**Background**

Data-room installers join fixed multimode fibre cables to patch cords at the rack. We need a 1U, 19-inch fibre patch panel with 24 SC simplex ports: ready-terminated cables plug in behind, cords in front. Cords are changed while the rack runs. To control supply, we design the ports ourselves.

**Goals**

- Ports to IEC 61754-4 at both ends; 0.3 dB loss at most, 500 matings.
- At least 6 mm free between neighbouring port bodies, for fingers.
- A latched plug withstands a 100 N pull.
- The panel carries the 24 rear cables, 50 N together, each tied separately, with 90 mm free between port mouth and support.
- Unused ports are closed against dust; covers come off by hand with 2 to 15 N.
- A damaged port is replaced from the front with a screwdriver.

**Constraints**

- Rack: IEC 60297-3-100, 1U. Panel 482.6 x 43.6 mm; M6 holes 465.1 mm apart across, 31.75 mm up; 450 mm clear between posts.
- Customers' spare couplers must fit: body up to 9.4 x 13.0 mm, flange 22 x 3 mm, two M2 screws 18 mm apart, finished panel thickness 1.7 mm at most.
- At most 170 mm behind the posts' front face and 25 mm in front, covers on.
- Mass under 0.8 kg, so that one hand can hold it during fitting.
- -25 to +70 °C, indoors. Plastics to UL 94 V-0. All metal parts bonded to the rack.
- 3,000 panels a year; works cost under 30 euros, tooling apart.

Our shop has moulding, machining, laser cutting, punching, folding, pressing, welding, plastic joining, wet and powder coating, and assembly. Suppliers offer castings, extrusions, turned parts, ceramics, springs, fasteners, plating and cable hardware.

## Design

**What the loads ask for**

Three loads matter. A 100 N pull on a plug can come at any port, and the middle one bends the panel most. The rear cables hang 50 N far behind the posts. Each mating bends the latch, 500 times over. The optical loss depends on how well two 2.5 mm ferrules line up, so nothing else should steer them.

**Twenty-four ports in one row**

Two rows of upright flanges need 44 mm, and the panel is 43.6 high. Laid flat, one row needs 24 x 22 = 528 mm; two rows of 12 would fit, but the upper cords would hang in front of the lower ports. So the couplers stand upright in one row. At 17 mm pitch, with bodies 9.4 wide, 7.6 mm stays free between neighbours.

The flange lies on the front of the plate. Two M2 screws then release a coupler toward the front, and a push on a front plug goes straight into the plate.

**A frame instead of a tray**

A tray could carry the cables. Even 110 mm deep, in the plate's own sheet, it weighs 440 x 110 x 1.52 mm³ x 7.85 g/cm³ = 0.58 kg and takes the panel to about 0.97 kg. Thinner sheet would pass, but it adds a second gauge and shuts hands out from below. I choose two side arms and a rear tie bar.

The arms cannot be folded out of the plate, because the ears use the sheet at its ends. They are separate pieces with a foot welded behind the plate.

The bar runs from 116 to 150 mm behind the plate's face. The ports end 12.2 mm behind it, so the plugs have 104 mm. The bar's top is 7.8 mm below the port axes, and the cables lie on it.

**Sheet thickness and the folds**

Spare couplers allow 1.7 mm. Powder adds about 0.07 a side, so 1.52 mm sheet finishes at 1.66. All four sheet pieces are 1.52 mm DC01 with one bend radius; one cheap sheet serves the cost aim better than stainless.

A flat plate fails. With clamped ends the middle port's pull gives 100 x 465/8 = 5,800 N·mm, and the net section at a window has a modulus of about 10 mm³: over 500 MPa, where DC01 yields from 140. Folds 10 mm deep along both long edges raise the modulus to about 76 mm³. That means 76 MPa with clamped ends and twice that with free ends. The bolted ears lie between; I estimate 125 MPa.

**Arms and tie bar**

Each arm carries 25 N. Where the tail becomes narrow, 80 mm back, it is 18.5 mm high: 25 x 54/86.5 = 16 MPa. In front it rises to full height, and heels between the plate's folds are tacked to them. The upper tacks matter, since they stop the foot from peeling.

The bar has 24 cut-outs, each with a T-shaped tongue. A tie goes round the cable and the neck, and the head keeps it on. Flat, the bar would see 50 x 436/8 = 2,700 N·mm on about 8.7 mm³, some 310 MPa. A 12 mm flange along the rear edge brings that to about 47 MPa.

**A coupler of two equal ends**

A port could be one moulding with its hooks. But the housing wants a stiff glass-filled plastic, and the hooks must bend 0.7 mm at every mating. I separate the tasks:

- **Housing half**, PBT-GF30 V-0: guides the plug and carries half the flange. Two identical halves are welded face to face, so one mould makes both ends, which the cost aim favours.
- **Latch insert**, PPSU: a base with two hooked fingers. As a simple beam, a finger sees 3 x 1.05 x 0.7/(2 x 5.8²) = 3.3 percent strain, against about 7 at yield.
- **Sleeve tube**, PA6 V-0: its 0.6 mm wall is thinner than I want to fill with stiff-flowing PPSU, so it is moulded apart. It carries no latch load.
- **Split sleeve**, bought: hard zirconia, which resists wear. It floats in the two tubes with 0.4 mm end play, so housing errors do not shift the fibres.

The shoulders of the hooks are undercut by 12 degrees. A pull on the cable tilts the fingers, and the undercut stops that tilt from letting the plug slip out.

**Closing a port without a long handle**

A 10 mm pull tab would be easy to hold, but would stand 27 mm in front of the posts. A 3 mm flange stands 20 mm in front. The cap's plug fills the port and shuts the key slot. The port's own hooks press on ramps behind two beads and draw an inner cone onto the sleeve tube. Plain PP would cost less but misses V-0, so the caps are made of the tubes' PA6.

**Making it at 3,000 a year**

Plate and bar are turret punched and folded; 3,000 panels do not pay for press dies. The arms are laser cut from one flat, with the foot folded up for one hand and down for the other. The plate has reliefs where its folds end, and its windows allow for the coat.

Couplers run to 72,000 a year, which does pay for moulds. Each half, insert, tube and cap is needed 144,000 times. Housing and tube draw straight. The moulds of insert and cap open sideways, so hooks and beads come free.

Screws are bought too: 48 thread-rolling M2 x 6, which need no tapping, and four M3 x 5 with teeth under the head. The teeth cut the paint and bond the bar to the frame.

**Order of assembly**

1. Weld and tack the arms to the plate. Powder coat frame and bar, masking the backs of the ears and the bar's threads.
2. Put an insert, a tube and the sleeve into one housing half, then the second tube, insert and half. Weld ultrasonically until the ledges clamp the inserts.
3. Fit 24 couplers from the front and push on 48 caps.
4. Drive the M2 screws.
5. Fit the bar last, so that the back stays open until then.

**Check against the brief**

- Rack fit: met; 482.6 x 43.6 mm with slots 465.1 and 31.75 mm apart, as asked, and 442 mm over the bar screws' heads, where 450 is clear.
- SC ports to IEC 61754-4: designed to its sizes; moulded ports to be gauged.
- Loss and 500 matings: to be tested.
- Finger room: met, 7.6 mm; 6 is asked.
- 100 N pull: to be tested. I estimate that the latch holds about 120 N at friction 0.15, with 4.5 percent finger strain at 100 N. The plate's estimated 125 MPa leaves little below 140, and free ends would take it past that. The stress in the flat ears, with about 14 mm³ at the fold reliefs, is not in this estimate. If plate or ears prove to yield, they need a steel of higher yield strength.
- 50 N of cables: to be tested. Tails and bar are lightly stressed, but each flat ear also takes a twist of about 25 x 133 = 3,300 N·mm, which is still to be worked out. If the upper heel tacks failed, I would expect the arms to yield from about 55 N.
- Free length behind ports: met, 104 mm against 90.
- Caps: the cone closes the ferrule tube, but a 0.2 mm gap stays between flange and mouth. Dust and the estimated 8 N pull-off are to be tested.
- Port replacement from the front: missed where a rear cable is connected; two screws free the coupler, but the cable must first be unplugged behind the panel. Will the buyer accept that? If not, the cables need slack behind the panel, so that it can be unscrewed and drawn forward until the plug is in reach; whether one person can hold it then, with its cables, has to be tried.
- Spare couplers: the finished window, about 9.66 x 13.11 mm, takes them. The nominal 1.66 mm thickness leaves only 0.04 for the scatter of sheet and coat, less than the usual tolerance of the sheet alone. The sheet must be ordered thinner or to a closer tolerance, and the coated plate is to be gauged.
- Depth: met; 148.5 of 170 mm behind the posts' face, 20 of 25 mm in front.
- Mass: met, about 0.68 kg, under the 0.8 allowed. Some 49,000 mm² of sheet makes 0.58 kg; plastics, sleeves and screws add about 0.1.
- Temperature: to be tested.
- V-0: couplers and caps use V-0 grades, whose ratings at walls of 0.6 mm are to be confirmed. The PA6's rating at 0.6 mm, once confirmed, covers the caps' thinnest walls of 0.7 mm too. PA6 costs more than PP and may shift the caps' pull-off force from the estimated 8 N.
- Bonding: bare ears, welds and toothed screws provide it; continuity to be tested.
- Works cost: not costed, so the limit of 30 euros is not yet shown to be met. One sheet gauge, one arm flat and identical coupler ends serve it; the caps' PA6 adds to it.

**What is to be done next**

The model that follows makes no provision for a rear cable that stays connected.

1. Get the V-0 ratings at 0.6 mm confirmed: the PA6's for tubes and caps, the PPSU's for the fingers' tips. The panel can't be released before that.
2. Get the buyer's answer on the rear cable. This holds up release too, since a no changes how the cables are laid behind the panel.
3. Work out plate and ears under pull and cables together, and cost the panel, both before release.

design.py (build123d, millimetres) builds the pieces and their assembly, and ends with product, the parts list, where each made piece names the folder of its shop programs. Its other words: bodies: what moves as one, the first standing still; joins: how the copies of a body hold; joints: a tree, each at 0 in the pose drawn; holds_by: the pair that keeps a setting, or hand, or load; stops: copies that meet at the end of a range; followers: pushed along until they touch; order: each copy with the way it comes from, and how far; show: about six seconds of the product at work; stands: false if it is held, hung or bolted down; mounted: what a wall, door or bench holds; comes_out: pulls right out; limbs: a latch, tab or flap that bends as part of its piece; carries: the load of its use; yearly: how many are made in a year; spec: the ratings, loads, sizes and flows of such a product; tools: tool points with their payload; tolerances: datums, sizes and fits that matter, by piece.

FILE: design.py
"""19-inch 1U open fibre patch panel with 24 SC simplex couplers and a rear tie bar."""
from math import radians, tan

from build123d import *


# Sheet: 16 gauge steel, one bend radius throughout
SHEET, BEND_R = 1.52, 1.5
BEND = SHEET + BEND_R

# Front plate: IEC 60297-3-100 / EIA-310, 1U
PANEL_W, PANEL_H, EAR_R = 482.6, 43.6, 1
RACK_SPAN, RACK_RISE, RACK_SLOT = 465.1, 31.75, (12, 6.8)
BODY_W, FOLD = 440, 10
RELIEF_W, RELIEF_D = 1.6, 4  # reliefs at the ends of the folds
PORTS, PORT_PITCH = 24, 17
WINDOW, WINDOW_R = (9.8, 13.25), 0.2  # SC simplex cut-out with room for the coat
FIX_SPAN, FIX_D, FIX_L, FIX_HEAD = 18, 2, 6, (3.5, 1.3)  # two M2 at each window
FIX_PILOT = 1.75  # the screws roll their own threads in the coated plate

# Side arms: depths from the plate's face, heights from its lower edge
DEPTH, TAIL_FROM, TAIL_TOP, TAIL_R = 150, 80, 20, 4
SHOULDER_FROM, SHOULDER_TO, CORNER_R = 10.5, 18, 0.75
FOOT_W, FOOT_INSET, HEEL, HEEL_PLAY = 15, 3.5, 6.5, 0.4  # welded foot, and heels between the plate's folds
BAR_SCREW_D, BAR_SCREW_L, BAR_SCREW_HEAD = 3, 5, (7, 1)
BAR_SCREW_HOLE, BAR_SCREW_SPAN, BAR_SCREW_Z = 3.6, 16, 7

# Tie bar
BAR_PLAY = 0.2  # at each end, for the coats of tab and arm
BAR_L, BAR_W, BAR_TOP, TAB_H = BODY_W - 2 * (SHEET + BAR_PLAY), 34, 14, 12
BAR_Y = DEPTH - BAR_W / 2
COLLAR_BORE, COLLAR_H = 2.5, 1.3  # drawn collars that lengthen the M3 threads
NOTCH = 4  # corner reliefs between the end tabs and the rear flange
TIE_PITCH, TIE_FROM, TIE_W, TIE_L, TIE_R = 17.4, -1.5, 15, 11.5, 0.5
NECK_W, NECK_L, TEE_W, TEE_L = 3, 5.5, 8, 3

# Housing half: IEC 61754-4 type SC adaptor; z runs outward from the optical plane
DRAFT = 0.5
SHELL, SHELL_R, HALF_L = (9.4, 12.9), 0.3, 13.7
FLANGE_L, FLANGE_T, FLANGE_CHAMFER, FLANGE_HOLE = 22, 1.5, 1, 2.3
PORT, HOOK_ROOM, WAIST, MOUTH_CHAMFER = (7.45, 9.05), (5.7, 10.9), 3, 0.3
GUIDE_L = 3  # two parallel lands guide the plug; the draft between them stays within the standard's 7.4 to 7.5
ROOT_ROOM = (HOOK_ROOM[0], 9.6)  # leaves a ledge that clamps the insert's base
KEY_W, KEY_L = 2, 7.9
SEAT, GATE_ROOM = (7.55, 11.05), (3, 12)  # seat of the latch insert and room for its gate scar
SEAM = 0.1  # the weld sinks until the ledges clamp the two inserts back to back; this gap is left, and holds the melt
RIDGE_W, RIDGE_H, RIDGE_SPAN, RIDGE_Y = 0.4, 0.35, 8.5, (7.2, 10.5)  # energy directors round the port and the screw hole, as moulded; they melt down in the weld
PIN_D, PIN_H, PIN_CHAMFER, PIN_PLAY, PIN_SPAN = 1.4, 0.8, 0.15, 0.05, 5.6  # pilots, which stay solid in the weld

# Latch insert: IEC 61754-4 hooks; its back lies on the optical plane
BASE, BASE_T, EDGE = (7.4, 10.9), 1.2, 0.15
FINGER_W, FINGER_T, FINGER_GAP, FINGER_L, TIP_T = 3.9, 1.15, 6.9, 8.8, 0.6
ROOT_T, ROOT_R, BACK_R = 1.05, 0.5, 0.3  # slimmest where the plug bends it, thickest where a pull on the cord does
HOOK_AT, HOOK_GAP, HOOK_LAND, LEAD_IN = 7, 5.4, 0.4, 30  # the hooks' edges are the standard's mechanical reference plane
LUG_W, LUG_RISE = 5, 0.9
RAKE, RAKE_R = 12, 0.1  # the shoulder is undercut, so that a pull on the cord can't cam the hook open

# Sleeve tube: IEC 61754-4; its wall is too thin for the latch's resin, so it is moulded apart
TUBE_D, TUBE_L, TUBE_CHAMFER, LIP_D, FUNNEL = 4.6, 6.5, 0.4, 2.7, 0.3
BORE_D, BORE_L = 3.35, 5.9
RIM_D, RIM_T, GATE_FLAT, TUBE_PLAY = 5.5, 0.6, 2.4, 0.1  # the rim lies in the back of the latch insert; its flat takes the gate scar
SLEEVE_D, SLEEVE_L, SLEEVE_SLIT, FERRULE_D = 3.2, 11.4, 0.5, 2.5

# Dust cap, in the coordinates of the housing half
GRIP, POCKET = (9.2, 12.7), (7, 10)
GRIP_T, POCKET_D = 3, 2.3
GRIP_AT = HALF_L + 0.2  # clear of the mouth, so that the cap seats on the sleeve tube
PLUG, PLUG_END, NOSE_CHAMFER = (7.3, 8.9), 5, 0.4  # fills the port and shuts its key slot
CHANNEL_W, CHANNEL_END, WEB = 5.5, 12.7, 5.3  # room for the fingers
BEAD, BEAD_RAMP, PRELOAD = 6.2, 35, 0.15  # each hook stays spread by the preload
CUP_D, CAP_BORE, CAP_FLOOR = 4.8, 3.6, 1.2
CAP_PULL = 25

PORT_X = [(i - (PORTS - 1) / 2) * PORT_PITCH for i in range(PORTS)]


def fold_section(height):
    """Section of a right-angle bend and its flange; the outer corner lies at the origin."""
    with BuildSketch() as section:
        with BuildLine():
            CenterArc((BEND, BEND), BEND, 180, 90)
            CenterArc((BEND, BEND), BEND_R, 180, 90)
            Line((BEND, 0), (BEND, SHEET))
            Polyline((0, BEND), (0, height), (SHEET, height), (SHEET, BEND))
        make_face()
    return section.sketch


def make_front_plate():
    """Face on z = 0, folds toward +z."""
    with BuildPart() as plate:
        with BuildSketch():
            RectangleRounded(PANEL_W, PANEL_H, EAR_R)
            with GridLocations(0, PANEL_H, 1, 2):
                Rectangle(BODY_W, 2 * BEND, mode=Mode.SUBTRACT)
            with GridLocations(BODY_W + RELIEF_W, PANEL_H, 2, 2):
                SlotOverall(2 * RELIEF_D, RELIEF_W, rotation=90, mode=Mode.SUBTRACT)
            with GridLocations(RACK_SPAN, RACK_RISE, 2, 2):
                SlotOverall(*RACK_SLOT, mode=Mode.SUBTRACT)
            with GridLocations(PORT_PITCH, 0, PORTS, 1):
                RectangleRounded(*WINDOW, WINDOW_R, mode=Mode.SUBTRACT)
            with GridLocations(PORT_PITCH, FIX_SPAN, PORTS, 2):
                Circle(FIX_PILOT / 2, mode=Mode.SUBTRACT)
        extrude(amount=SHEET)
        with BuildSketch(Plane.YZ.shift_origin((0, -PANEL_H / 2, 0))):
            add(fold_section(FOLD))
        fold = extrude(amount=BODY_W / 2, both=True, mode=Mode.PRIVATE)
        add([fold, fold.rotate(Axis.Z, 180)])
    return plate.part


def arm_outline(front):
    """The arm's web from the depth `front` back to the tail, with its two screw holes."""
    low, high, under_fold = FOOT_INSET, PANEL_H - FOOT_INSET, PANEL_H - SHEET - HEEL_PLAY
    with BuildSketch() as web:
        Polygon((front, low), (HEEL, low), (HEEL, SHEET), (DEPTH, SHEET), (DEPTH, TAIL_TOP), (TAIL_FROM, TAIL_TOP),
                (SHOULDER_TO, PANEL_H), (SHOULDER_FROM, PANEL_H), (SHOULDER_FROM, under_fold), (HEEL, under_fold), (HEEL, high), (front, high),
                align=None)
        corners = web.vertices().group_by(Axis.X)
        fillet([v for group in corners[1:-1] for v in group], CORNER_R)
        fillet(web.vertices().group_by(Axis.X)[-1], TAIL_R)
        with Locations((BAR_Y, BAR_SCREW_Z)), GridLocations(BAR_SCREW_SPAN, 0, 2, 1):
            Circle(BAR_SCREW_HOLE / 2, mode=Mode.SUBTRACT)
    return web.sketch


def make_left_arm():
    """Outer face on z = 0, x rearward, y up; the foot turns inward."""
    with BuildPart() as arm:
        extrude(arm_outline(SHEET + BEND), amount=SHEET)
        with BuildSketch(Plane.XZ.shift_origin((SHEET, 0, 0)).offset(-FOOT_INSET)):
            add(fold_section(FOOT_W))
        extrude(amount=-(PANEL_H - 2 * FOOT_INSET))
    return arm.part


def make_right_arm():
    with BuildPart() as arm:
        mirror(make_left_arm(), Plane.XY)
    return arm.part


def tie_cutout():
    """Corners of one cut-out round a T tongue, the tongue's root on y = 0."""
    right = [(NECK_W / 2, 0), (TIE_W / 2, 0), (TIE_W / 2, TIE_L)]
    tongue = [(TEE_W / 2, NECK_L + TEE_L), (TEE_W / 2, NECK_L), (NECK_W / 2, NECK_L)]
    half = tongue + right
    return half + [(-x, y) for x, y in reversed(half)]


def make_tie_bar():
    """Upper face on z = 0; the end tabs and the rear flange point toward +z."""
    holes = [(side * BAR_SCREW_SPAN / 2, BAR_TOP - BAR_SCREW_Z) for side in (-1, 1)]
    with BuildSketch() as cutout:
        Polygon(*tie_cutout(), align=None)
        fillet(cutout.vertices(), TIE_R)
    with BuildPart() as bar:
        with BuildSketch():
            with Locations((0, -BEND / 2)):
                Rectangle(BAR_L - 2 * BEND, BAR_W - BEND)
            with Locations((0, BAR_W / 2)), GridLocations(BAR_L, 0, 2, 1):
                Rectangle(2 * NOTCH, 2 * NOTCH, mode=Mode.SUBTRACT)
            with Locations((0, TIE_FROM)), GridLocations(TIE_PITCH, 0, PORTS, 1):
                add(cutout.sketch, mode=Mode.SUBTRACT)
        extrude(amount=SHEET)
        with BuildSketch(Plane((0, BAR_W / 2, 0), x_dir=(0, -1, 0), z_dir=(-1, 0, 0))):
            add(fold_section(TAB_H))  # stiffening flange behind the cut-outs
        extrude(amount=BAR_L / 2 - NOTCH, both=True)
        with BuildSketch(Plane.XZ.shift_origin((-BAR_L / 2, 0, 0)).offset(BAR_W / 2)):
            add(fold_section(TAB_H))
        tab = extrude(amount=NOTCH - BAR_W, mode=Mode.PRIVATE)
        add(tab)
        with BuildSketch(Plane.YZ.offset(-BAR_L / 2)):
            with Locations(*holes):
                Circle((COLLAR_BORE + SHEET) / 2)
        collars = extrude(amount=SHEET + COLLAR_H)
        mirror([tab, collars], Plane.YZ)
        with BuildSketch(Plane.YZ):
            with Locations(*holes):
                Circle(BAR_SCREW_D / 2)
        extrude(amount=BAR_L / 2, both=True, mode=Mode.SUBTRACT)
    return bar.part


def drafted_block(size, start, end, angle, radius=0):
    """A block of this size at z = start, which narrows by the angle toward z = end (widens, if it is negative)."""
    plane = Plane((0, 0, start), x_dir=(1, 0, 0), z_dir=(0, 0, end - start))
    with BuildPart() as block:
        with BuildSketch(plane):
            Rectangle(*size)
        extrude(amount=abs(end - start))
        draft(block.faces().filter_by(Plane.XY, reverse=True), plane, angle)
        if radius:
            fillet(block.edges().filter_by(Plane.XY, reverse=True), radius)
    return block.part


def parted_block(size, back, front):
    """A block between two heights, drafted both ways from y = 0; its back stays flat."""
    plane = Plane((0, 0, back), x_dir=(1, 0, 0), z_dir=(0, 0, front - back))
    with BuildPart() as block:
        with BuildSketch(Plane.XY.offset(back)):
            Rectangle(size[0], size[1] / 2, align=(Align.CENTER, Align.MAX))
        extrude(amount=front - back)
        draft([*block.faces().filter_by(Plane.YZ), block.faces().sort_by(Axis(plane.origin, plane.z_dir))[-1]], Plane.XZ, DRAFT)
        mirror(about=Plane.XZ)
    return block.part


def port_room():
    """The room for the plug and the hooks, narrowest at the waist, and the key slot toward -x."""
    mouth = HALF_L - MOUTH_CHAMFER
    flare = (mouth - WAIST - 2 * GUIDE_L) * tan(radians(DRAFT))
    rows = [(BASE_T, flare), (WAIST, -flare), (WAIST + GUIDE_L, -flare), (mouth - GUIDE_L, flare), (mouth, flare), (HALF_L, flare + 2 * MOUTH_CHAMFER)]
    with BuildPart() as room:
        for z, more in rows:
            with BuildSketch(Plane.XY.offset(z)):
                Rectangle(PORT[0] + more, PORT[1] + more)
        loft(ruled=True)
        add([drafted_block(ROOT_ROOM, WAIST, BASE_T, -DRAFT), drafted_block(HOOK_ROOM, WAIST, HALF_L, -DRAFT)])
        root = HALF_L - KEY_L + KEY_W / 2
        wide = KEY_W / 2 + (HALF_L - root) * tan(radians(DRAFT))
        with BuildSketch(Plane.YZ):
            with BuildLine():
                Polyline((KEY_W / 2, root), (wide, HALF_L), (-wide, HALF_L), (-KEY_W / 2, root))
                CenterArc((0, root), KEY_W / 2, 180, 180)
            make_face()
        extrude(amount=-SHELL[0] / 2)
    return room.part


def make_housing_half():
    """Pins and ridges at one end, sockets and a flat at the other: two halves meet only with their key slots in line."""
    face = Plane.XY.offset(SEAM / 2)
    ridge = [(-RIDGE_W / 2, SEAM / 2), (0, SEAM / 2 - RIDGE_H), (RIDGE_W / 2, SEAM / 2)]
    with BuildPart() as half:
        with BuildSketch(face) as flange:
            Rectangle(SHELL[0], FLANGE_L)
            chamfer(flange.vertices(), FLANGE_CHAMFER)
            with GridLocations(0, FIX_SPAN, 1, 2):
                Circle(FLANGE_HOLE / 2, mode=Mode.SUBTRACT)
        extrude(amount=FLANGE_T - SEAM / 2)
        draft(half.faces().filter_by(GeomType.PLANE).filter_by(Plane.XY, reverse=True), face, DRAFT)
        add(drafted_block(SHELL, SEAM / 2, HALF_L, DRAFT, SHELL_R))
        add(port_room(), mode=Mode.SUBTRACT)
        with BuildSketch():
            Rectangle(*SEAT)
            Rectangle(*GATE_ROOM)
        extrude(amount=BASE_T, mode=Mode.SUBTRACT)
        with BuildSketch(face), Locations((0, -FIX_SPAN / 2)), GridLocations(PIN_SPAN, 0, 2, 1):
            Circle(PIN_D / 2)
        extrude(amount=PIN_H, mode=Mode.SUBTRACT)
        with BuildSketch(face), Locations((0, FIX_SPAN / 2)), GridLocations(PIN_SPAN, 0, 2, 1):
            Circle((PIN_D - PIN_PLAY) / 2)
        extrude(amount=-PIN_H)
        chamfer(half.edges().group_by(Axis.Z)[0], PIN_CHAMFER)
        with BuildSketch(Plane.XZ), GridLocations(RIDGE_SPAN, 0, 2, 1):
            Polygon(*ridge, align=None)
        extrude(amount=FLANGE_CHAMFER - FLANGE_L / 2)
        with BuildSketch(Plane.YZ), Locations(*[(y, 0) for y in RIDGE_Y]):
            Polygon(*ridge, align=None)
        extrude(amount=RIDGE_SPAN / 2 - RIDGE_W, both=True)
    return half.part


def make_sleeve_tube():
    """The bore has a lead-in for the sleeve, a lip that keeps it in, and a funnel for the ferrule."""
    slope, top = tan(radians(DRAFT)), TUBE_L - TUBE_CHAMFER
    wide = BORE_D / 2 + BORE_L * slope
    with BuildPart() as tube:
        with BuildSketch(Plane.XZ):
            Polygon((wide + EDGE, 0), (RIM_D / 2, 0), (RIM_D / 2, RIM_T), (TUBE_D / 2 + (top - RIM_T) * slope, RIM_T), (TUBE_D / 2, top),
                    (TUBE_D / 2 - TUBE_CHAMFER, TUBE_L), (LIP_D / 2 + FUNNEL, TUBE_L), (LIP_D / 2, TUBE_L - FUNNEL), (LIP_D / 2, BORE_L),
                    (BORE_D / 2, BORE_L), (wide, EDGE), align=None)
        revolve(axis=Axis.Z)
        split(bisect_by=Plane.ZX.offset(GATE_FLAT), keep=Keep.BOTTOM)
    return tube.part


def tube_seat():
    """The stepped hole in the latch insert's base."""
    with BuildPart() as seat:
        for d, depth in ((TUBE_D + 2 * TUBE_PLAY, BASE_T), (RIM_D + 2 * TUBE_PLAY, RIM_T + TUBE_PLAY / 2)):
            with BuildSketch():
                Circle(d / 2)
            extrude(amount=depth)
    return seat.part


def make_latch_insert():
    inner, outer, tip, foot = FINGER_GAP / 2, FINGER_GAP / 2 + FINGER_T, HOOK_GAP / 2, BASE[1] / 2 - EDGE
    roots = [(inner + ROOT_T, BASE_T), (inner, BASE_T)]
    throat = (inner, HOOK_AT + (inner - tip) * tan(radians(RAKE)))
    ramp_end = HOOK_AT + HOOK_LAND + (inner - tip) / tan(radians(LEAD_IN))
    back = [(outer, HOOK_AT), (inner + TIP_T, FINGER_L), (inner, FINGER_L)]  # relieved, so that the tip clears the housing when spread
    with BuildPart() as insert:
        with BuildSketch():
            Rectangle(*BASE)
        extrude(amount=BASE_T)
        chamfer(insert.edges().group_by(Axis.Z)[-1], EDGE)
        with BuildSketch(Plane.YZ) as finger:
            Polygon((tip, BASE_T), (tip, 0), (foot, 0), (foot, BASE_T), roots[0], *back,
                    (inner, ramp_end), (tip, HOOK_AT + HOOK_LAND), (tip, HOOK_AT), throat, roots[1], align=None)
            for corner, radius in ((roots[0], BACK_R), (roots[1], ROOT_R), (throat, RAKE_R)):
                fillet(finger.vertices().sort_by_distance(corner)[0], radius)
            mirror(about=Plane.YZ)
        extrude(amount=FINGER_W / 2, both=True)
        with BuildSketch(Plane.YZ):  # lugs by which the plug's shell lifts the hooks
            Polygon((inner, HOOK_AT + LUG_RISE), *back, align=None)
            mirror(about=Plane.YZ)
        extrude(amount=LUG_W / 2, both=True)
        add(tube_seat(), mode=Mode.SUBTRACT)
    return insert.part


def cap_pocket():
    return drafted_block(POCKET, GRIP_AT + GRIP_T, GRIP_AT + GRIP_T - POCKET_D, 2 * DRAFT, SHELL_R)


def cap_bore():
    """The hollow of the nose; its cone seats on the chamfer of the sleeve tube and shuts the sleeve in."""
    apex = TUBE_L + TUBE_D / 2 - TUBE_CHAMFER
    floor = GRIP_AT + GRIP_T - POCKET_D - CAP_FLOOR
    narrow = CAP_BORE / 2 - (floor - TUBE_L) * tan(radians(2 * DRAFT))
    with BuildPart() as bore:
        with BuildSketch(Plane.XZ):
            Polygon((0, PLUG_END), (CUP_D / 2, PLUG_END), *[(d / 2, apex - d / 2) for d in (CUP_D, CAP_BORE)], (narrow, floor), (0, floor), align=None)
        revolve(axis=Axis.Z)
    return bore.part


def make_dust_cap():
    """The side walls guide it in; the hooks press on the ramps behind its beads and draw it onto the sleeve tube."""
    ramp = [(d / 2, HOOK_AT + (HOOK_GAP / 2 + PRELOAD - d / 2) / tan(radians(BEAD_RAMP))) for d in (BEAD, WEB)]
    with BuildPart() as cap:
        add(parted_block(PLUG, GRIP_AT + GRIP_T, PLUG_END))
        add(drafted_block([size - 2 * NOSE_CHAMFER for size in PLUG], PLUG_END, GRIP_AT + GRIP_T, -LEAD_IN), mode=Mode.INTERSECT)
        add(parted_block(GRIP, GRIP_AT + GRIP_T, GRIP_AT))
        with BuildSketch(Plane.YZ):
            Polygon((BEAD / 2, 0), (PLUG[1], 0), (PLUG[1], CHANNEL_END), (WEB / 2, CHANNEL_END), *reversed(ramp), align=None)
            mirror(about=Plane.YZ)
        extrude(amount=CHANNEL_W / 2, both=True, mode=Mode.SUBTRACT)
        add([cap_pocket(), cap_bore()], mode=Mode.SUBTRACT)
    return cap.part


def make_split_sleeve():
    # Free, the bore is a few microns under the ferrule and grips it; it is drawn at the ferrule's size
    with BuildPart() as sleeve:
        with BuildSketch():
            Circle(SLEEVE_D / 2)
            Circle(FERRULE_D / 2, mode=Mode.SUBTRACT)
            Rectangle(SLEEVE_D, SLEEVE_SLIT, align=(Align.MIN, Align.CENTER), mode=Mode.SUBTRACT)
        extrude(amount=SLEEVE_L / 2, both=True)
    return sleeve.part


def cross_head_screw(d, length, head_d, head_h):
    with BuildPart() as screw:
        with BuildSketch(Plane.XZ):
            with BuildLine():
                Polyline((0, head_h), (0, -length), (0.4 * d, -length), (d / 2, 0.1 * d - length), (d / 2, 0), (head_d / 2, 0), (head_d / 2, head_h / 2))
                TangentArc((0, head_h), (head_d / 2, head_h / 2), tangent=(1, 0))
            make_face()
        revolve(axis=Axis.Z)
        with BuildSketch(Plane.XZ):
            Polygon((-d / 2, head_h), (-d / 6, head_h - d / 2), (d / 6, head_h - d / 2), (d / 2, head_h), align=None)
        wing = extrude(amount=d / 9, both=True, mode=Mode.PRIVATE)
        add([wing, wing.rotate(Axis.Z, 90)], mode=Mode.SUBTRACT)
    return screw.part


def make_coupler_screw():
    return cross_head_screw(FIX_D, FIX_L, *FIX_HEAD)


def make_bar_screw():
    return cross_head_screw(BAR_SCREW_D, BAR_SCREW_L, *BAR_SCREW_HEAD)


if __name__ == "__main__":
    half, insert, tube = make_housing_half(), make_latch_insert(), make_sleeve_tube()
    cap, sleeve = make_dust_cap(), make_split_sleeve()
    coupler_screw, bar_screw = make_coupler_screw(), make_bar_screw()
    fronts = [Location((x, -FLANGE_T, PANEL_H / 2), (90, 0, 0)) for x in PORT_X]
    rears = [Location((x, -FLANGE_T, PANEL_H / 2), (-90, 0, 0)) for x in PORT_X]
    arm_seats = [Location(Plane.YZ.offset(side * BODY_W / 2)) for side in (-1, 1)]
    bar_holes = [Location((side * BODY_W / 2, BAR_Y + k * BAR_SCREW_SPAN / 2, BAR_SCREW_Z), (0, side * 90, 0)) for side in (-1, 1) for k in (-1, 1)]
    assembly = Compound(children=[
        Location((0, 0, PANEL_H / 2), (-90, 0, 0)) * make_front_plate(),  # Front plate-1
        arm_seats[0] * make_left_arm(),  # Left arm-1
        arm_seats[1] * make_right_arm(),  # Right arm-1
        Location((0, BAR_Y, BAR_TOP), (0, 180, 0)) * make_tie_bar(),  # Tie bar-1
        *[place * bar_screw for place in bar_holes],  # Bar screw
        *[place * half for place in fronts + rears],  # Housing half
        *[place * insert for place in fronts + rears],  # Latch insert
        *[place * tube for place in fronts + rears],  # Sleeve tube
        *[place * sleeve for place in fronts],  # Split sleeve
        *[place * cap for place in fronts + rears],  # Dust cap
        *[place * Pos(0, k * FIX_SPAN / 2, FLANGE_T) * coupler_screw for place in fronts for k in (1, -1)],  # Coupler screw
    ])

FRONT, REAR = [0, -1, 0], [0, 1, 0]
NUMBERS = range(1, PORTS + 1)  # copy n is at the front of port n; copy n + PORTS is at its rear
OPENED = (1, 2, 3)
HOOKS = [(n, side, f"{name} hook {n}") for n in OPENED for side, name in ((1, "upper"), (-1, "lower"))]


def coupler_steps(n):
    return [{"put": [f"Housing half-{n + PORTS}"]},
            *[{"put": [copy], "from": FRONT, "travel": 20}
              for copy in (f"Latch insert-{n + PORTS}", f"Sleeve tube-{n + PORTS}", f"Split sleeve-{n}", f"Sleeve tube-{n}", f"Latch insert-{n}",
                           f"Housing half-{n}")]]

def hook_limb(n, side, name):
    """A finger bends about its root; a cap spreads it by 4 degrees, a plug by 7, the plug's shell by 8 to let go."""
    root = BASE_T + BACK_R
    low, high = sorted((side * TUBE_D / 2, side * BASE[1] / 2))
    return {"name": name, "of": f"Latch insert-{n}", "box": [[-LUG_W, low, root], [LUG_W, high, HALF_L]], "axis": [-side, 0, 0], "range": [0, 8],
            "at": [PORT_X[n - 1], -FLANGE_T - root, PANEL_H / 2 + side * (FINGER_GAP + ROOT_T) / 2]}


def screw_thread(d, pitch, length):
    return [{"male": True, "d": d, "pitch": pitch, "from": [0, 0, 0], "to": [0, 0, -length]}]


product = {
    "name": "19-inch 1U fibre patch panel, 24 SC simplex ports",
    "yearly": 3000,

    "pieces": {  # the black paint is a matt powder coat
        "Front plate": {"folder": "front_plate", "material": "steel DC01", "finish": "black paint"},
        "Left arm": {"folder": "left_arm", "material": "steel DC01", "finish": "black paint"},
        "Right arm": {"folder": "right_arm", "material": "steel DC01", "finish": "black paint"},
        "Tie bar": {"folder": "tie_bar", "material": "steel DC01", "finish": "black paint"},
        "Housing half": {"folder": "housing_half", "material": "PBT-GF30 V0", "finish": "#55c3d2 plastic"},
        "Latch insert": {"folder": "latch_insert", "material": "PPSU", "finish": "#55c3d2 plastic"},  # V-0 by nature; stays stiff in heat and damp
        "Sleeve tube": {"folder": "sleeve_tube", "material": "PA6 V0", "finish": "#55c3d2 plastic"},
        "Dust cap": {"folder": "dust_cap", "material": "PA6 V0", "finish": "black plastic"},
        "Split sleeve": {"bought": "zirconia split sleeve for 2.5 mm ferrules, 3.2 x 11.4", "material": "ceramic", "grams": 0.2,
                         "finish": "white plastic"},
        "Coupler screw": {"bought": "thread-rolling pan head screw M2x6, cross recess, trilobular", "material": "steel", "finish": "nickel",
                          "threads": screw_thread(FIX_D, -0.4, FIX_L)},
        "Bar screw": {"bought": "wafer head screw M3x5, cross recess, serrated under the head", "material": "steel", "finish": "nickel",
                      "threads": screw_thread(BAR_SCREW_D, 0.5, BAR_SCREW_L)},  # the teeth cut the paint and bond the bar to the arm
    },
    "bodies": {"frame": ["Front plate-1"], **{f"cap {n}": [f"Dust cap-{n}"] for n in OPENED}},
    "joins": [["Left arm-1", "Front plate-1", "weld"], ["Right arm-1", "Front plate-1", "weld"],  # two spot welds in each foot, a tack at each heel
              *[[f"Housing half-{n}", f"Housing half-{n + PORTS}", "weld"] for n in NUMBERS],  # ultrasonic, along the ridges
              *[[f"Dust cap-{n}", f"Latch insert-{n}", "snap"] for n in range(1, 2 * PORTS + 1) if n not in OPENED]],
    "joints": [{"name": f"pull {n}", "type": "slide", "on": "frame", "moves": f"cap {n}", "at": [PORT_X[n - 1], -FLANGE_T - HALF_L, PANEL_H / 2],
                "axis": FRONT, "range": [0, CAP_PULL], "comes_out": True, "holds_by": [f"Dust cap-{n}", f"Latch insert-{n}"]} for n in OPENED],
    "stops": [{"joint": f"pull {n}", "at": 0, "between": [f"Dust cap-{n}", f"Sleeve tube-{n}"]} for n in OPENED],
    "limbs": [hook_limb(*hook) for hook in HOOKS],
    "followers": [{"joint": name, "between": [name, f"Dust cap-{n}"], "toward": -1} for n, side, name in HOOKS],
    "order": [{"put": ["Front plate-1"]},
              {"put": ["Left arm-1", "Right arm-1"], "from": REAR, "travel": 20},
              *[{"group": f"coupler {n}", "steps": coupler_steps(n)} for n in NUMBERS],
              *[{"put": [f"@coupler {n}"], "from": FRONT, "travel": 30} for n in NUMBERS],
              {"put": [f"Dust cap-{n}" for n in NUMBERS], "from": FRONT, "travel": 20},
              {"put": [f"Dust cap-{n + PORTS}" for n in NUMBERS], "from": REAR, "travel": 20},
              {"put": [f"Coupler screw-{n}" for n in range(1, 2 * PORTS + 1)], "from": FRONT, "travel": 25},
              {"put": ["Tie bar-1"], "from": [0, 0, 1], "travel": 30},
              {"put": ["Bar screw-1", "Bar screw-2"], "from": [-1, 0, 0], "travel": 10},
              {"put": ["Bar screw-3", "Bar screw-4"], "from": [1, 0, 0], "travel": 10}],
    "show": [*[{"move": {f"pull {n}": CAP_PULL}, "seconds": 1.3} for n in OPENED],
             {"move": {f"pull {n}": 0 for n in OPENED}, "seconds": 2}],
    "carries": [{"on": ["Tie bar-1"], "newtons": 50}],
    "stands": False, "mounted": ["Front plate-1"],  # on the rack's own four M6 screws and cage nuts; the ears' bare backs bond it to the posts
    "tolerances": {  # faces that the SC plug meets; the hooks are measured from the insert's back
        "Housing half": {"features": [{"at": [PORT[0] / 2, 0, z], "place": 0.07} for z in (WAIST + GUIDE_L / 2, HALF_L - GUIDE_L / 2)]},
        "Latch insert": {"datums": [[0, FINGER_GAP / 2, 0]],
                         "features": [{"at": [0, side * (HOOK_GAP / 2 + RAKE_R), HOOK_AT], "place": 0.07} for side in (-1, 1)]}},
    "spec": {"size": [PANEL_W, None, PANEL_H], "watts": 0, "celsius": [-25, 70],
             "mates": [["Front plate-1", "rack 19 1U"], ["Housing half-1", "SC adapter, IEC 61754-4"]],
             "loads": [{"on": f"Latch insert-{PORTS // 2}", "newtons": 100, "way": FRONT,  # pull on a latched plug, through both hooks
                        "at": [PORT_X[PORTS // 2 - 1], -FLANGE_T - HOOK_AT, PANEL_H / 2]}],
             "swap": {"pull": FRONT, "grip": "Front plate-1", "tools": True}},
}
